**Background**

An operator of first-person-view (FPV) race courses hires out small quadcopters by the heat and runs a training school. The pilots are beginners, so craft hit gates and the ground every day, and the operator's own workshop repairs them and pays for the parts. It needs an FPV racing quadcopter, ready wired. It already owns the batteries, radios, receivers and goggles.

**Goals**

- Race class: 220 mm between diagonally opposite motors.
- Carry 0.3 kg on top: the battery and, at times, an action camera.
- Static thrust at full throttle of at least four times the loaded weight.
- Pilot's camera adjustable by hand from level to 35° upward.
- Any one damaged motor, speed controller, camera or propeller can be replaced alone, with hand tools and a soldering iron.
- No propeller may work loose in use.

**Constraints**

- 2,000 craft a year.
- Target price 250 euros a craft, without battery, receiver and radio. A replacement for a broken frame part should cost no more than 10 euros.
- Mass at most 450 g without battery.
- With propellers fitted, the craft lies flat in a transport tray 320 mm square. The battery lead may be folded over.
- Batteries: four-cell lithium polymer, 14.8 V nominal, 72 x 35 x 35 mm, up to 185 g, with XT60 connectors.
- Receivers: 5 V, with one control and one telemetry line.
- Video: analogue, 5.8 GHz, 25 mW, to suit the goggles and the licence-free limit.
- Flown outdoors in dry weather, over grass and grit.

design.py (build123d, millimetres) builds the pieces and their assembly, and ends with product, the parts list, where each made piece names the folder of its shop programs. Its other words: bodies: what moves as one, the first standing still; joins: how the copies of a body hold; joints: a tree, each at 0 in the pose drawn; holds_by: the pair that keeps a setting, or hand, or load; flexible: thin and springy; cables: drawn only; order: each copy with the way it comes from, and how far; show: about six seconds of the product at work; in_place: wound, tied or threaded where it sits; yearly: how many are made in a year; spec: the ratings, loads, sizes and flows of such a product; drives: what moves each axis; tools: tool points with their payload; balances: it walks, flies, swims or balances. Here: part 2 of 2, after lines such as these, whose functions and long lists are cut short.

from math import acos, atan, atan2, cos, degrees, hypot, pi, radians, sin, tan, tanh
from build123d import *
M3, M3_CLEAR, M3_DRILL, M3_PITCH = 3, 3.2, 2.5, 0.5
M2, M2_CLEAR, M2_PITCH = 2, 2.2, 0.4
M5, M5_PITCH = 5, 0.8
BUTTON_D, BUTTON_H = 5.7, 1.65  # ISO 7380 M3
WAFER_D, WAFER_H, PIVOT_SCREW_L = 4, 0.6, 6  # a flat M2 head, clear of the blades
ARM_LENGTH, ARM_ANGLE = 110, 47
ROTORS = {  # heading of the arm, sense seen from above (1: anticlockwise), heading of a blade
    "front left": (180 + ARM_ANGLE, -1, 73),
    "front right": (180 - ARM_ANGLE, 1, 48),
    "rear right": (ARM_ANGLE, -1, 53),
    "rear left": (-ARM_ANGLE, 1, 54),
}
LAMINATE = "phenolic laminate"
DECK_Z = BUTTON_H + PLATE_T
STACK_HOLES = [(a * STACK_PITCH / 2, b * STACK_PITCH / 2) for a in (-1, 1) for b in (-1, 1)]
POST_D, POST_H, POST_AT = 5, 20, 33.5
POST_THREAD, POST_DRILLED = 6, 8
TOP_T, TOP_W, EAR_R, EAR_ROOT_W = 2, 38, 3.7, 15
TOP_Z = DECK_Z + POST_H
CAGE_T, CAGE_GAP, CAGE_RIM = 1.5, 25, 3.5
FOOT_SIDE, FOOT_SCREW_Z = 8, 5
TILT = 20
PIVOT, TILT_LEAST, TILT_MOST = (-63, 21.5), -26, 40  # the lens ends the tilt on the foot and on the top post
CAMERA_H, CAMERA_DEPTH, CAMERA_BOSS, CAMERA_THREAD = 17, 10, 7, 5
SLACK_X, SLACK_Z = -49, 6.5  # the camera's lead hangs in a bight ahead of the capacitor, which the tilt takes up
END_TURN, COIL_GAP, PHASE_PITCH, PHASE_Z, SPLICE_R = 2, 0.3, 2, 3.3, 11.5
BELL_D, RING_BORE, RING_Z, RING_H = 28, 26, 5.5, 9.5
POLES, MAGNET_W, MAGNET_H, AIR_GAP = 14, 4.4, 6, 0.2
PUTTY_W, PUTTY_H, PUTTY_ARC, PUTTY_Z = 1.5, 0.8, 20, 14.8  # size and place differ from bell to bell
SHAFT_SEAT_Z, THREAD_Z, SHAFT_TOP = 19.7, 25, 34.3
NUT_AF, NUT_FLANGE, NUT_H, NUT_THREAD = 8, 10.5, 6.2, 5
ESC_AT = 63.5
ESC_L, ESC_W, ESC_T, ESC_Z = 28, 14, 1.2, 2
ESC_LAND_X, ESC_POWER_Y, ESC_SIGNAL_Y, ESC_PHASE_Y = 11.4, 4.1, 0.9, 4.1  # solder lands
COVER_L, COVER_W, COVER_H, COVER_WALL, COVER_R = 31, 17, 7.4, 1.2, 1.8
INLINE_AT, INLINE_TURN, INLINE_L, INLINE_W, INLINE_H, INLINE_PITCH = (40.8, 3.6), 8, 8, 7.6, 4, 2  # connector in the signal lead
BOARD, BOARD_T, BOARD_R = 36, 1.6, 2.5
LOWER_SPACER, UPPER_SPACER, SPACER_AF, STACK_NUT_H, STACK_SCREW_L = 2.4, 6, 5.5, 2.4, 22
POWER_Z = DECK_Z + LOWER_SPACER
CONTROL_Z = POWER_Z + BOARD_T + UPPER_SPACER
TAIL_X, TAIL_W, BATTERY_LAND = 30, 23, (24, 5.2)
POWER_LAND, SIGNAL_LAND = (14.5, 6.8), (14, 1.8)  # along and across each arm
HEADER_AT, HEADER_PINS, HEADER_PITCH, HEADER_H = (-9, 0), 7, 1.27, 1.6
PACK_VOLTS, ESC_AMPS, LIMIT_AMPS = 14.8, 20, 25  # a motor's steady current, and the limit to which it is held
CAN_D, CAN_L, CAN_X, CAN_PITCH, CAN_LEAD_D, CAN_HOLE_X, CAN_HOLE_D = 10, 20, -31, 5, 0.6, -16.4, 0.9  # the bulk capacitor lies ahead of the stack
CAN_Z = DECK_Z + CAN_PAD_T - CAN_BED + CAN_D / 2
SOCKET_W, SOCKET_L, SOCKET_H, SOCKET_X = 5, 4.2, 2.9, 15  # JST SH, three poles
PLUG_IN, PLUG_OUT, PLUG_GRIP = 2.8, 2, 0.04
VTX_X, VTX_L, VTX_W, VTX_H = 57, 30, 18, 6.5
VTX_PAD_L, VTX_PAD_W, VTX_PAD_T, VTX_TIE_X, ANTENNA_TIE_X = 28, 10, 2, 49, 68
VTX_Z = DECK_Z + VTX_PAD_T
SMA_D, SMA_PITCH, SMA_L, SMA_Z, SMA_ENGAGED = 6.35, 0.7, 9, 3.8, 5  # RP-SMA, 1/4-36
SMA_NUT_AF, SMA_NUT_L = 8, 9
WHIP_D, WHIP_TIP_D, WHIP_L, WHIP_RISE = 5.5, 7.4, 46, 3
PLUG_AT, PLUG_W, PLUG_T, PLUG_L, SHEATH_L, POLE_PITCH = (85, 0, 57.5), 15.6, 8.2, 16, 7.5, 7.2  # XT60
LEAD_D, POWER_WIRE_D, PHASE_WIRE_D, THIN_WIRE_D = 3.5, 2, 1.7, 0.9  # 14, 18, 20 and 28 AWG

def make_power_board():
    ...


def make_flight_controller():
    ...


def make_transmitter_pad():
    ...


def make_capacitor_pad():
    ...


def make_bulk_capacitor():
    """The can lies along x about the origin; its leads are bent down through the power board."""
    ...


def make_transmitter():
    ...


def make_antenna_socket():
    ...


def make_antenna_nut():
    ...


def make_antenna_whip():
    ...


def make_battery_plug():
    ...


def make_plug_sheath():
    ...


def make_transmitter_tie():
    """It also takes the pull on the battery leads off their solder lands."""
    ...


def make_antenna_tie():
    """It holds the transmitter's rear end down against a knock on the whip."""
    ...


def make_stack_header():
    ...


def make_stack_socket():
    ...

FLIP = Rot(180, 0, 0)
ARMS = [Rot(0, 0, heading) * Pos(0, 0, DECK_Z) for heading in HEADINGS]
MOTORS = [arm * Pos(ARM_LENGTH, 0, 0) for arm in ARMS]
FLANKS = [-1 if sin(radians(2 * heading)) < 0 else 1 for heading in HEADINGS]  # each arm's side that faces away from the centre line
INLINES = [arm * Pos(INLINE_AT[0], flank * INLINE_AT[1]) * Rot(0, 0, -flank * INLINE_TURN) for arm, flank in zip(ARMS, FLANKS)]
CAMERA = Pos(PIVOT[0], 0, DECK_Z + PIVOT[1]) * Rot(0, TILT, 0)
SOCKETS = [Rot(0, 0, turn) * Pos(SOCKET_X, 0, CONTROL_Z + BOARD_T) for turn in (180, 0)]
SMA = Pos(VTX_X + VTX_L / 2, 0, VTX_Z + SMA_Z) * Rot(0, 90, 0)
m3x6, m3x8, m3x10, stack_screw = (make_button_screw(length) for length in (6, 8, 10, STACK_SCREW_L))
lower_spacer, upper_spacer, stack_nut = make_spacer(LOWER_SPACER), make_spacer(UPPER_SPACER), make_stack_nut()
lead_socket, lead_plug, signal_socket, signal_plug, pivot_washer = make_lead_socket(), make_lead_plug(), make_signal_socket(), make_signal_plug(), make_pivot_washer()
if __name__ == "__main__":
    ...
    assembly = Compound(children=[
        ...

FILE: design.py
        *[place * signal_socket for place in INLINES],  # Signal socket
        *[place * signal_plug for place in INLINES],  # Signal plug
        *[Pos(x, y, BUTTON_H) * FLIP * stack_screw for x, y in STACK_HOLES],  # Stack screw
        *[Pos(x, y, DECK_Z) * lower_spacer for x, y in STACK_HOLES],  # Lower spacer
        Pos(0, 0, POWER_Z) * make_power_board(),  # Power board-1
        Pos(*HEADER_AT, POWER_Z + BOARD_T) * make_stack_header(),  # Stack header-1
        Pos(CAN_X, 0, DECK_Z) * make_capacitor_pad(),  # Capacitor pad-1
        Pos(CAN_X, 0, CAN_Z) * make_bulk_capacitor(),  # Bulk capacitor-1
        *[Pos(x, y, POWER_Z + BOARD_T) * upper_spacer for x, y in STACK_HOLES],  # Upper spacer
        Pos(*HEADER_AT, POWER_Z + BOARD_T + HEADER_H) * make_stack_socket(),  # Stack socket-1
        Pos(0, 0, CONTROL_Z) * make_flight_controller(),  # Flight controller-1
        *[Pos(x, y, CONTROL_Z + BOARD_T) * stack_nut for x, y in STACK_HOLES],  # Stack nut
        *[place * lead_socket for place in SOCKETS],  # Lead socket
        *[place * lead_plug for place in SOCKETS],  # Lead plug
        Pos(VTX_X, 0, DECK_Z) * make_transmitter_pad(),  # Transmitter pad-1
        Pos(VTX_X, 0, VTX_Z) * make_transmitter(),  # Video transmitter-1
        Pos(VTX_TIE_X, 0, DECK_Z) * make_transmitter_tie(),  # Transmitter tie-1
        Pos(ANTENNA_TIE_X, 0, DECK_Z) * make_antenna_tie(),  # Antenna tie-1
        SMA * make_antenna_socket(),  # Antenna socket-1
        SMA * Pos(0, 0, SMA_L - SMA_ENGAGED) * make_antenna_nut(),  # Antenna nut-1
        SMA * Pos(0, 0, SMA_L - SMA_ENGAGED + SMA_NUT_L) * Rot(0, -WHIP_RISE, 0) * make_antenna_whip(),  # Antenna whip-1
        Pos(PLUG_AT) * make_plug_sheath(),  # Plug sheath-1
        Pos(PLUG_AT) * Pos(0, 0, SHEATH_L) * make_battery_plug(),  # Battery plug-1
    ])


def copies(name, count, first=1):
    return [f"{name}-{k}" for k in range(first, first + count)]


def thread(male, d, pitch, start, end):
    return {"male": male, "d": d, "pitch": pitch, "from": list(start), "to": list(end)}


WIRE_COLOURS = {"red": "#c8283a", "black": "#1c1a1c", "white": "#ece6e6", "yellow": "#e8c820"}


def wire(d, colour, *stations):
    """A cable through stations (body, place, point, direction); point and direction are given in that place."""
    through = [[body, list((place * Pos(point)).position), list(((place * Pos(way)).position - place.position).normalized())] for body, place, point, way in stations]
    return {"d": d, "finish": f"{WIRE_COLOURS[colour]} plastic", "through": through}


def arm_wires(arm, flank, inline):
    """Supply and, through its connector, signal from the power board past the post to a speed controller, and the three phases on to the motor."""
    board, esc, ahead = LOWER_SPACER + BOARD_T, ESC_Z + ESC_T, (1, 0, 0)
    way_out = ESC_AT + COVER_L / 2
    wires = []
    for side, power, signal in ((1, "red", "white"), (-1, "black", "black")):
        r = POWER_WIRE_D / 2
        land, high = side * POWER_LAND[1], board + r + 0.5
        if side == flank:  # crosses between the stack screw and the post, and back again over the connector
            way = [((POST_AT - 11.5, land, high), ahead), ((POST_AT - 5.4, flank * 0.8, high), (0.05, -flank, 0)), ((POST_AT + 0.8, -flank * 5.3, high), ahead),
                   ((POST_AT + 8.6, -flank * 0.6, INLINE_H + r + 0.4), (1, flank * 1.4, -0.15))]
        else:
            way = [((POST_AT - 9, land, board + r + 0.2), ahead), ((POST_AT + 1, land + side * 0.7, esc + r), ahead)]
        way = [((POWER_LAND[0], land, board + r), ahead), *way, ((ESC_AT - ESC_L / 2, side * ESC_POWER_Y, esc + r), ahead), ((ESC_AT - ESC_LAND_X, side * ESC_POWER_Y, esc + r), ahead)]
        wires.append(wire(POWER_WIRE_D, power, *[("frame", arm, *station) for station in way]))
        r = THIN_WIRE_D / 2
        start = [("frame", arm, (SIGNAL_LAND[0], side * SIGNAL_LAND[1], board + r), (1, side * 0.6, 0.1)), ("frame", arm, (POST_AT - 12, side * 4.8, board + 2 * r), ahead)]
        crossing = [] if side == flank else [("frame", arm, (POST_AT - 5.5, flank * -0.3, board - r), (1, flank * 1.9, -0.5))]
        past_post = ("frame", arm, (POST_AT, flank * 4.3 + side * 0.8, INLINE_H / 2 + 0.6), (1, 0, -0.25))
        into, out_of = (("frame", inline, (end * INLINE_L / 2, side * INLINE_PITCH / 2, INLINE_H / 2), ahead) for end in (-1, 1))
        wires.append(wire(THIN_WIRE_D, signal, *start, *crossing, past_post, into))
        wires.append(wire(THIN_WIRE_D, signal, out_of, *[("frame", arm, (x, side * ESC_SIGNAL_Y, esc + r + lift), ahead) for x, lift in ((ESC_AT - ESC_L / 2 + 0.6, 0.1), (ESC_AT - ESC_LAND_X, 0))]))
    r = PHASE_WIRE_D / 2
    for side in (-1, 0, 1):
        wires.append(wire(PHASE_WIRE_D, "black", *[("frame", arm, point, ahead) for point in (
            (ESC_AT + ESC_LAND_X, side * ESC_PHASE_Y, esc + r), (way_out + 1, side * ESC_PHASE_Y, esc + r),
            (ARM_LENGTH - BELL_D / 2 - 3, side * PHASE_PITCH, PHASE_Z), (ARM_LENGTH - SPLICE_R, side * PHASE_PITCH, PHASE_Z))]))
    return wires


def tail_and_nose_wires():
    """The battery lead, and the three-wire leads of camera and transmitter."""
    here, ahead, wires = Location(), (1, 0, 0), []
    low, high = POWER_Z + BOARD_T + LEAD_D / 2, VTX_Z + VTX_H + LEAD_D / 2
    for side, colour in ((-1, "red"), (1, "black")):
        wires.append(wire(LEAD_D, colour, ("frame", here, (BATTERY_LAND[0], side * BATTERY_LAND[1], low), ahead),
                          ("frame", here, (VTX_X - VTX_L / 2, side * 3.2, high + 0.1), (1, -side * 0.25, 0.1)), ("frame", here, (VTX_TIE_X, side * LEAD_D / 2, high), ahead),
                          ("frame", here, (VTX_X, side * 1.9 - 1, high + 0.4), (1, -0.1, 0.1)),
                          ("frame", here, (78, side * 1.9 - 1, 30), (0.55, 0, 0.85)), ("frame", here, (PLUG_AT[0], side * 2.4, PLUG_AT[2]), (0.1, 0, 1))))
    mouth = SOCKET_L / 2 + PLUG_OUT
    for side, colour in ((-1, "red"), (0, "black"), (1, "yellow")):
        wires.append(wire(THIN_WIRE_D, colour, ("frame", SOCKETS[0], (mouth, side, SOCKET_H / 2), ahead), ("frame", here, (CAN_X - CAN_L / 2, -side, CAN_Z + CAN_D / 2 + 1), (-1, 0, 0)),
                          ("frame", here, (SLACK_X, -side, DECK_Z + SLACK_Z), (-1, 0, 0)),
                          ("camera", CAMERA, (CAMERA_DEPTH / 2 + PLUG_OUT, -side, -4), (-1, 0, 0))))
        wires.append(wire(THIN_WIRE_D, colour, ("frame", SOCKETS[1], (mouth, side, SOCKET_H / 2), ahead),
                          ("frame", here, (VTX_X - VTX_L / 2 - PLUG_OUT, side, VTX_Z + SMA_Z), ahead)))
    return wires


def rotor(k):
    """The names of what belongs to the k-th rotor, from 1."""
    name, (_, sense, _) = list(ROTORS.items())[k - 1]
    hand, turn, nth = ("right-hand", "CCW", (k + 1) // 2) if sense > 0 else ("left-hand", "CW", (k + 1) // 2)
    return {"name": f"{name} rotor", "sense": sense, "shaft": f"Shaft {hand}-{nth}", "prop": f"Propeller {turn}-{nth}", "nut": f"Prop nut {hand}-{nth}",
            "magnets": copies("Magnet", POLES, POLES * (k - 1) + 1), "putty": copies("Balancing putty", 2, 2 * k - 1),
            "inner": copies("Bearing inner ring", 2, 2 * k - 1), "outer": copies("Bearing outer ring", 2, 2 * k - 1)}


def put(names, way, travel):
    return {"put": [names] if isinstance(names, str) else list(names), "from": list(way), "travel": travel}


UP, DOWN, LEFT, RIGHT, AFT, FORE = (0, 0, 1), (0, 0, -1), (0, -1, 0), (0, 1, 0), (1, 0, 0), (-1, 0, 0)
FOUR = {k: rotor(k) for k in range(1, 5)}


def motor_steps(k, r):
    heading, _, blade = map(radians, list(ROTORS.values())[k - 1])
    return [
        {"group": f"bell {k}", "steps": [
            {"put": [r["shaft"]]}, put(f"Bell cap-{k}", UP, 25), put(f"Flux ring-{k}", DOWN, 20),
            put(r["magnets"][::2], DOWN, 20), put(r["magnets"][1::2], DOWN, 20),  # into the comb: seven with north inward, then seven with south inward
            # Once the glue has cured, the bell is spun on its journal and balanced with putty in two planes, to G2.5
            put(r["putty"][0], DOWN, 10), {"put": [r["putty"][1]], "path": [[PUTTY_W * sin(blade), -PUTTY_W * cos(blade), 0], [0, 0, -20]]}]},
        {"group": f"motor {k}", "steps": [
            {"put": [f"Motor base-{k}"]}, put([r["outer"][0], r["inner"][0]], DOWN, 10), put([r["outer"][1], r["inner"][1]], UP, 10),
            put([f"Stator core-{k}", f"Stator winding-{k}"], UP, 15), put(f"@bell {k}", UP, 25), put(f"Thrust washer-{k}", DOWN, 6),
            put(f"Shaft clip-{k}", (-cos(heading), -sin(heading), 0), 20)]},
        put(f"@motor {k}", UP, 30)]


def signal_steps(k):
    way = (INLINES[k - 1] * Pos(1, 0, 0)).position - INLINES[k - 1].position
    return [{"group": f"signal lead {k}", "steps": [{"put": [f"Signal socket-{k}"]}, put(f"Signal plug-{k}", way, 5)]}, put(f"@signal lead {k}", UP, 10)]


def motor_joins(k, r):
    return [[f"Stator core-{k}", f"Motor base-{k}", "glue"], [f"Bell cap-{k}", r["shaft"], "press"], [r["putty"][0], f"Flux ring-{k}", "glue"], [r["putty"][1], f"Bell cap-{k}", "glue"],
            *[[f"Flux ring-{k}", f"Bell cap-{k}", how] for how in ("press", "glue")],
            [f"Shaft clip-{k}", r["shaft"], "snap"], [f"Signal plug-{k}", f"Signal socket-{k}", "press"], *[[m, f"Flux ring-{k}", "glue"] for m in r["magnets"]],
            *[[o, f"Motor base-{k}", how] for o in r["outer"] for how in ("press", "glue")],
            *[[f"ESC pad-{k}", other, "glue"] for other in ("Main plate-1", f"Speed controller-{k}")],
            *[[tie, other, "tie"] for tie in copies("Cover tie", 2, 2 * k - 1) for other in ("Main plate-1", f"ESC cover-{k}")]]


def made(folder, material, finish, **more):
    return {"folder": folder, "material": material, "finish": finish, **more}


def post_threads(length):
    return [thread(False, M3, M3_PITCH, (0, 0, 0), (0, 0, POST_THREAD)), thread(False, M3, M3_PITCH, (0, 0, length), (0, 0, length - POST_THREAD))]


def nylon_spacer(name, height):
    return {"bought": name, "material": "PA6", "finish": "black plastic", "threads": [thread(False, M3, M3_PITCH, (0, 0, 0), (0, 0, height))]}


CARBON, GREEN, BLADE_GREEN = "#2e2e30 plastic", "#9fe022 plastic", "#a8f55a plastic"
ALUMINIUM, BELL_ALLOY = "aluminium 6061-T6", "aluminium 7075-T6"
SHAFT_THREAD = [thread(True, M5, M5_PITCH, (0, 0, SHAFT_TOP), (0, 0, THREAD_Z))]  # listed alike for both hands; the clockwise rotors' is cut left-hand
NUT = {"material": ALUMINIUM, "threads": [thread(False, M5, M5_PITCH, (0, 0, 0), (0, 0, NUT_THREAD))]}
STATOR = "wound brushless motor stator 2205, 12 teeth, 2300 rpm/V, 16.8 V 20 A, 30 A in bursts"
CAMERA_UNIT = "FPV camera 700 TVL, 2.1 mm lens, 5 V 0.4 W"
TRANSMITTER = "video transmitter 5.8 GHz 25 mW with RP-SMA socket, 5 V 1 W"
ANTENNA = "whip antenna 5.8 GHz, RP-SMA"
XT60 = "XT60H battery plug with sheath, 60 A, 100 A in bursts"

product = {
    "name": "220 mm FPV racing quadcopter",
    "yearly": 2000,
    "balances": True,
    "pieces": {
        "Main plate": made("main_plate", LAMINATE, CARBON),
        "Top plate": made("top_plate", LAMINATE, CARBON),
        "Cage side": made("cage_side", LAMINATE, CARBON),
        "Cage roof": made("cage_roof", LAMINATE, CARBON),
        "Cage foot": made("cage_foot", ALUMINIUM, "#1e1e20 anodised aluminium", threads=[
            thread(False, M3, M3_PITCH, (0, 0, 0), (0, 0, FOOT_SIDE)),
            *[thread(False, M3, M3_PITCH, (0, way * CAGE_GAP / 2, FOOT_SCREW_Z), (0, way * (CAGE_GAP / 2 - POST_THREAD), FOOT_SCREW_Z)) for way in (1, -1)]]),
        "Body post": made("body_post", ALUMINIUM, "aluminium", threads=post_threads(POST_H)),
        "Cage post": made("cage_post", ALUMINIUM, "aluminium", threads=post_threads(CAGE_GAP)),
        "Motor guard": made("motor_guard", "PA6", GREEN),
        "ESC cover": made("esc_cover", "PA6", GREEN),
        "Propeller CW": made("propeller_cw", "PA6-GF30", BLADE_GREEN),
        "Propeller CCW": made("propeller_ccw", "PA6-GF30", BLADE_GREEN),
        "Motor base": made("motor_base", ALUMINIUM, "#8c1422 anodised aluminium"),
        "Bell cap": made("bell_cap", BELL_ALLOY, "#a3162a anodised aluminium"),
        "Flux ring": made("flux_ring", "mild steel S235", "blackened steel"),
        "Shaft right-hand": made("shaft_right_hand", "alloy steel 42CrMo4", "steel", threads=SHAFT_THREAD),
        "Shaft left-hand": made("shaft_left_hand", "alloy steel 42CrMo4", "steel", threads=SHAFT_THREAD),
        "Power board": made("power_board", "FR4", "black plastic"),
        "Flight controller": made("flight_controller", "FR4", "black plastic"),
        "Speed controller": made("speed_controller", "FR4", "black plastic"),
        "ESC pad": made("esc_pad", "foam", "black foam"),
        "Transmitter pad": made("transmitter_pad", "foam", "black foam"),
        "Capacitor pad": made("capacitor_pad", "foam", "black foam"),
        "Stator core": {"bought": STATOR, "material": "electrical steel M270-35A", "finish": "#4c5a4c paint", "grams": 6},
        "Stator winding": {"bought": STATOR, "material": "copper", "finish": "copper", "grams": 5.5},
        "Magnet": {"bought": "arc magnet N52H, 6 x 4.4 x 1.8, nickel plated, in north and south pairs", "finish": "nickel", "grams": 0.35},
        "Balancing putty": {"bought": "two-part epoxy balancing putty", "material": "resin", "finish": "#2f6fd0 plastic", "grams": 0.01},
        "Bearing outer ring": {"bought": "BEARING 684"},
        "Bearing inner ring": {"bought": "BEARING 684"},
        "Thrust washer": {"bought": "brass shim washer 4 x 6 x 0.5", "material": "brass C260", "finish": "brass"},
        "Shaft clip": {"bought": "DIN6799 3.2"},
        "Prop nut right-hand": {"bought": "flanged nylon-insert nut M5, aluminium", "finish": "#1e1e20 anodised aluminium", **NUT},
        "Prop nut left-hand": {"bought": "flanged nylon-insert nut M5 left-hand, aluminium", "finish": "#a3162a anodised aluminium", **NUT},
        "Motor screw": {"bought": "ISO7380 M3x8 with thread lock", "finish": "blackened steel"},
        "Post screw": {"bought": "ISO7380 M3x8 with thread lock", "finish": "blackened steel"},
        "Top screw": {"bought": "ISO7380 M3x6 with thread lock", "finish": "blackened steel"},
        "Cage screw": {"bought": "ISO7380 M3x6 with thread lock", "finish": "blackened steel"},
        "Foot screw": {"bought": "ISO7380 M3x6 with thread lock", "finish": "zinc steel"},
        "Deck screw": {"bought": "ISO7380 M3x10 with thread lock", "finish": "blackened steel"},
        "Stack screw": {"bought": f"ISO7380 M3x{STACK_SCREW_L}", "finish": "blackened steel"},
        "Pivot screw": {"bought": "wafer head screw M2 x 6 with thread lock patch", "material": "steel", "finish": "blackened steel",
                        "threads": [thread(True, M2, M2_PITCH, (0, 0, 0), (0, 0, -PIVOT_SCREW_L))]},
        "Pivot washer": {"bought": "ISO7089 M2", "finish": "blackened steel"},
        "Lower spacer": nylon_spacer("nylon nut M3", LOWER_SPACER),
        "Upper spacer": nylon_spacer("nylon hexagon spacer M3 x 6, tapped through", UPPER_SPACER),
        "Stack nut": {"bought": "ISO10511 M3", "finish": "zinc steel"},
        "Stack header": {"bought": f"pin header 2 x {HEADER_PINS}, 1.27 mm", "finish": "black plastic", "grams": 0.2},
        "Stack socket": {"bought": f"pin socket 2 x {HEADER_PINS}, 1.27 mm", "finish": "black plastic", "grams": 0.2},
        "Bulk capacitor": {"bought": "low-ESR electrolytic capacitor 680 uF 35 V, 10 x 20", "finish": "#1c1a1c plastic", "grams": 2.5},
        "Lead socket": {"bought": "JST SM03B-SRSS socket", "finish": "white plastic", "grams": 0.1},
        "Lead plug": {"bought": "JST SHR-03V plug", "finish": "white plastic", "grams": 0.1},
        "Signal socket": {"bought": "inline socket, two poles at 2 mm", "finish": "white plastic", "grams": 0.15},
        "Signal plug": {"bought": "inline plug, two poles at 2 mm", "finish": "white plastic", "grams": 0.1},
        "Camera": {"bought": CAMERA_UNIT, "finish": "#121214 plastic", "grams": 11.5,
                   "threads": [thread(False, M2, M2_PITCH, (0, way * CAGE_GAP / 2, 0), (0, way * (CAGE_GAP / 2 - CAMERA_THREAD), 0)) for way in (1, -1)]},
        "Camera glass": {"bought": CAMERA_UNIT, "material": "glass", "finish": "#1c0f14 paint", "grams": 0.1},
        "Video transmitter": {"bought": TRANSMITTER, "finish": "#39424e plastic", "grams": 6},
        "Antenna socket": {"bought": TRANSMITTER, "finish": "brass", "grams": 2, "threads": [thread(True, SMA_D, SMA_PITCH, (0, 0, SMA_L), (0, 0, 2))]},
        "Antenna nut": {"bought": ANTENNA, "finish": "brass", "grams": 3, "threads": [thread(False, SMA_D, SMA_PITCH, (0, 0, 0), (0, 0, SMA_ENGAGED))]},
        "Antenna whip": {"bought": ANTENNA, "finish": "#c81636 plastic", "grams": 3},
        "Battery plug": {"bought": XT60, "finish": "#f0b414 plastic", "grams": 4},
        "Plug sheath": {"bought": XT60, "finish": "#55565c plastic", "grams": 1},
        "Battery strap": {"bought": "hook-and-loop battery strap 350 x 20", "material": "fabric", "finish": "#2a2a2c fabric", "grams": 8.8},
        "Cover tie": {"bought": "cable tie 2.5 x 100", "material": "PA6", "finish": "#d2f59a plastic", "flexible": True},
        "Transmitter tie": {"bought": "cable tie 2.5 x 100", "material": "PA6", "finish": "black plastic", "flexible": True},
        "Antenna tie": {"bought": "cable tie 2.5 x 100", "material": "PA6", "finish": "black plastic", "flexible": True},
    },
    "bodies": {
        "frame": ["Main plate-1"],
        # The inner rings are a slip fit between the shaft's shoulder and its shim, and are carried round by friction
        **{r["name"]: [r["shaft"], f"Bell cap-{k}", f"Flux ring-{k}", *r["magnets"], *r["putty"], *r["inner"], f"Thrust washer-{k}", f"Shaft clip-{k}", r["prop"], r["nut"]] for k, r in FOUR.items()},
        "camera": ["Camera-1", "Camera glass-1", *copies("Pivot screw", 2), *copies("Pivot washer", 2)],
    },
    "joins": [
        # The foam pads are self-adhesive tape, the plugs hold by friction ribs, and the strap closes on itself by hook and loop
        *[join for k, r in FOUR.items() for join in motor_joins(k, r)],
        ["Stack header-1", "Power board-1", "solder"], ["Stack socket-1", "Flight controller-1", "solder"],
        *[[f"Lead socket-{k}", "Flight controller-1", "solder"] for k in (1, 2)], *[[f"Lead plug-{k}", f"Lead socket-{k}", "press"] for k in (1, 2)],
        ["Transmitter pad-1", "Main plate-1", "glue"], ["Transmitter pad-1", "Video transmitter-1", "glue"],
        ["Bulk capacitor-1", "Power board-1", "solder"], ["Capacitor pad-1", "Main plate-1", "glue"], ["Capacitor pad-1", "Bulk capacitor-1", "glue"],
        *[[tie, other, "tie"] for tie in ("Transmitter tie-1", "Antenna tie-1") for other in ("Main plate-1", "Video transmitter-1")], ["Battery strap-1", "Top plate-1", "tie"],
    ],
    "joints": [
        *[{"name": r["name"], "type": "hinge", "on": "frame", "moves": r["name"], "at": list(MOTORS[k - 1].position), "axis": [0, 0, r["sense"]]} for k, r in FOUR.items()],
        {"name": "camera tilt", "type": "hinge", "on": "frame", "moves": "camera", "at": list(CAMERA.position), "axis": [0, 1, 0],
         "range": [TILT_LEAST - TILT, TILT_MOST - TILT], "holds_by": ["Pivot screw-1", "Cage side-1"]},
    ],
    # Direct drive, 4.15 mN m/A: 20 A steady, 25 A at the limit; 34,000 rpm bare at 14.8 V, and with its propeller 21,000 rpm and 9 N at the limit
    "drives": [{"joint": r["name"], "by": [f"Stator core-{k}", f"Flux ring-{k}"], "rated": 0.083, "peak": 0.1, "speed": 204000, "brake": False} for k, r in FOUR.items()],
    "tools": [{"on": "Top plate-1", "at": [0, 0, TOP_Z + TOP_T], "payload_kg": 0.3}],
    # Rails: the buyer's pack, 14.8 V (16.8 V full), about 11 A over a flight, at most 100 A in bursts and 60 A after them, from the XT60 plug through two 14 AWG leads to the power board;
    #   5 V 2 A from the power board's converter, and 5 V 0.4 A behind its LC filter, both through the stack header; 3.3 V 0.15 A on the flight controller.
    #   680 uF and an 18 V surge clamp on the power board hold the pack's rail, and each gate driver has its own 10 V.
    # Each motor: its own 20 A speed controller, by three 20 AWG phases; the controller takes two 18 AWG wires and a signal pair from the power board.
    # Each controller is fed through a shunt, by which the flight controller holds it to 25 A; left free, the propeller would draw 30 to 40 A.
    # All four motors are wired alike; each controller's setting gives the sense.
    # Rotor position is read from the undriven phase, and braking is electric: there is no encoder and no brake.
    # Gyro, accelerometer and buzzer sit on the flight controller. Camera and transmitter: filtered 5 V, ground and video from its two sockets.
    # The buyer's receiver has a four-pole socket of its own: 5 V, ground, control and telemetry.
    # The pack's rail has no fuse yet, and release waits for one at the plug. The converter limits the 5 V rails, and the buzzer warns of a low pack.
    # Stop: the disarm switch or failsafe of the buyer's receiver ends the signals; pulling the XT60 plug isolates.
    "cables": [*[w for places in zip(ARMS, FLANKS, INLINES) for w in arm_wires(*places)], *tail_and_nose_wires()],
    "order": [
        {"put": ["Main plate-1"]},
        put(copies("Motor guard", 4), UP, 20),
        *[step for k, r in FOUR.items() for step in motor_steps(k, r)],
        put(copies("Motor screw", 16), DOWN, 12),
        put(copies("Stack screw", 4), DOWN, 25), put(copies("Lower spacer", 4), UP, 20),
        {"group": "power", "steps": [{"put": ["Power board-1"]}, put("Stack header-1", UP, 8), put("Bulk capacitor-1", UP, 8)]},
        put("Capacitor pad-1", UP, 10), put("@power", UP, 20),
        # Each controller gets its seven wires before it is laid on its pad; their other ends and the battery lead are soldered while the power board lies open
        put(copies("ESC pad", 4), UP, 10), put(copies("Speed controller", 4), UP, 10), *[step for k in FOUR for step in signal_steps(k)],
        put(["Battery plug-1", "Plug sheath-1"], UP, 10),
        put(copies("ESC cover", 4), UP, 15), {"put": copies("Cover tie", 8), "in_place": "tied"},
        put(copies("Upper spacer", 4), UP, 15),
        {"group": "control", "steps": [{"put": ["Flight controller-1"]}, put("Stack socket-1", DOWN, 8), put(copies("Lead socket", 2), UP, 8)]},
        put("@control", UP, 15), put(copies("Stack nut", 4), UP, 8),
        put("Transmitter pad-1", UP, 10), put(["Video transmitter-1", "Antenna socket-1"], UP, 15), {"put": ["Transmitter tie-1", "Antenna tie-1"], "in_place": "tied"},
        put(["Antenna nut-1", "Antenna whip-1"], AFT, 15),
        {"group": "cage", "steps": [
            {"put": ["Cage side-2"]}, put([*copies("Cage post", 3), "Cage foot-1"], LEFT, 10), put([*copies("Cage screw", 3, 4), "Foot screw-2"], RIGHT, 10),
            put("Cage roof-1", LEFT, 30), put(["Camera-1", "Camera glass-1"], LEFT, 30), put("Cage side-1", LEFT, 10),
            put([*copies("Cage screw", 3), "Foot screw-1", "Pivot washer-1"], LEFT, 10), put("Pivot screw-1", LEFT, 10),
            put("Pivot washer-2", RIGHT, 10), put("Pivot screw-2", RIGHT, 10)]},
        put("@cage", UP, 20), put("Deck screw-1", DOWN, 15),
        put("Lead plug-1", FORE, 8), put("Lead plug-2", AFT, 8),
        put(copies("Body post", 4), UP, 25), put(copies("Post screw", 4), DOWN, 12), put("Top plate-1", UP, 30), put(copies("Top screw", 4), UP, 10),
        {"put": ["Battery strap-1"], "in_place": "wound"},
        put([r["prop"] for r in FOUR.values()], UP, 20), put([r["nut"] for r in FOUR.values()], UP, 10),
    ],
    "show": [
        {"move": {"camera tilt": -TILT}, "seconds": 0.6},
        {"move": {"camera tilt": TILT_MOST - TILT - 5}, "seconds": 0.9},
        {"move": {r["name"]: 360 for r in FOUR.values()}, "seconds": 1.2, "steady": True},
        {"move": {r["name"]: 3240 for r in FOUR.values()}, "seconds": 3.3, "steady": True},
    ],
    "spec": {
        "grams": 388,
        "volts": PACK_VOLTS,
        "loads": [*[{"on": r["prop"], "newtons": 9, "way": [0, 0, 1]} for r in FOUR.values()],
                  {"on": "Top plate-1", "newtons": 16, "way": [0, 0, -1]}],  # the payload at full thrust
    },
}
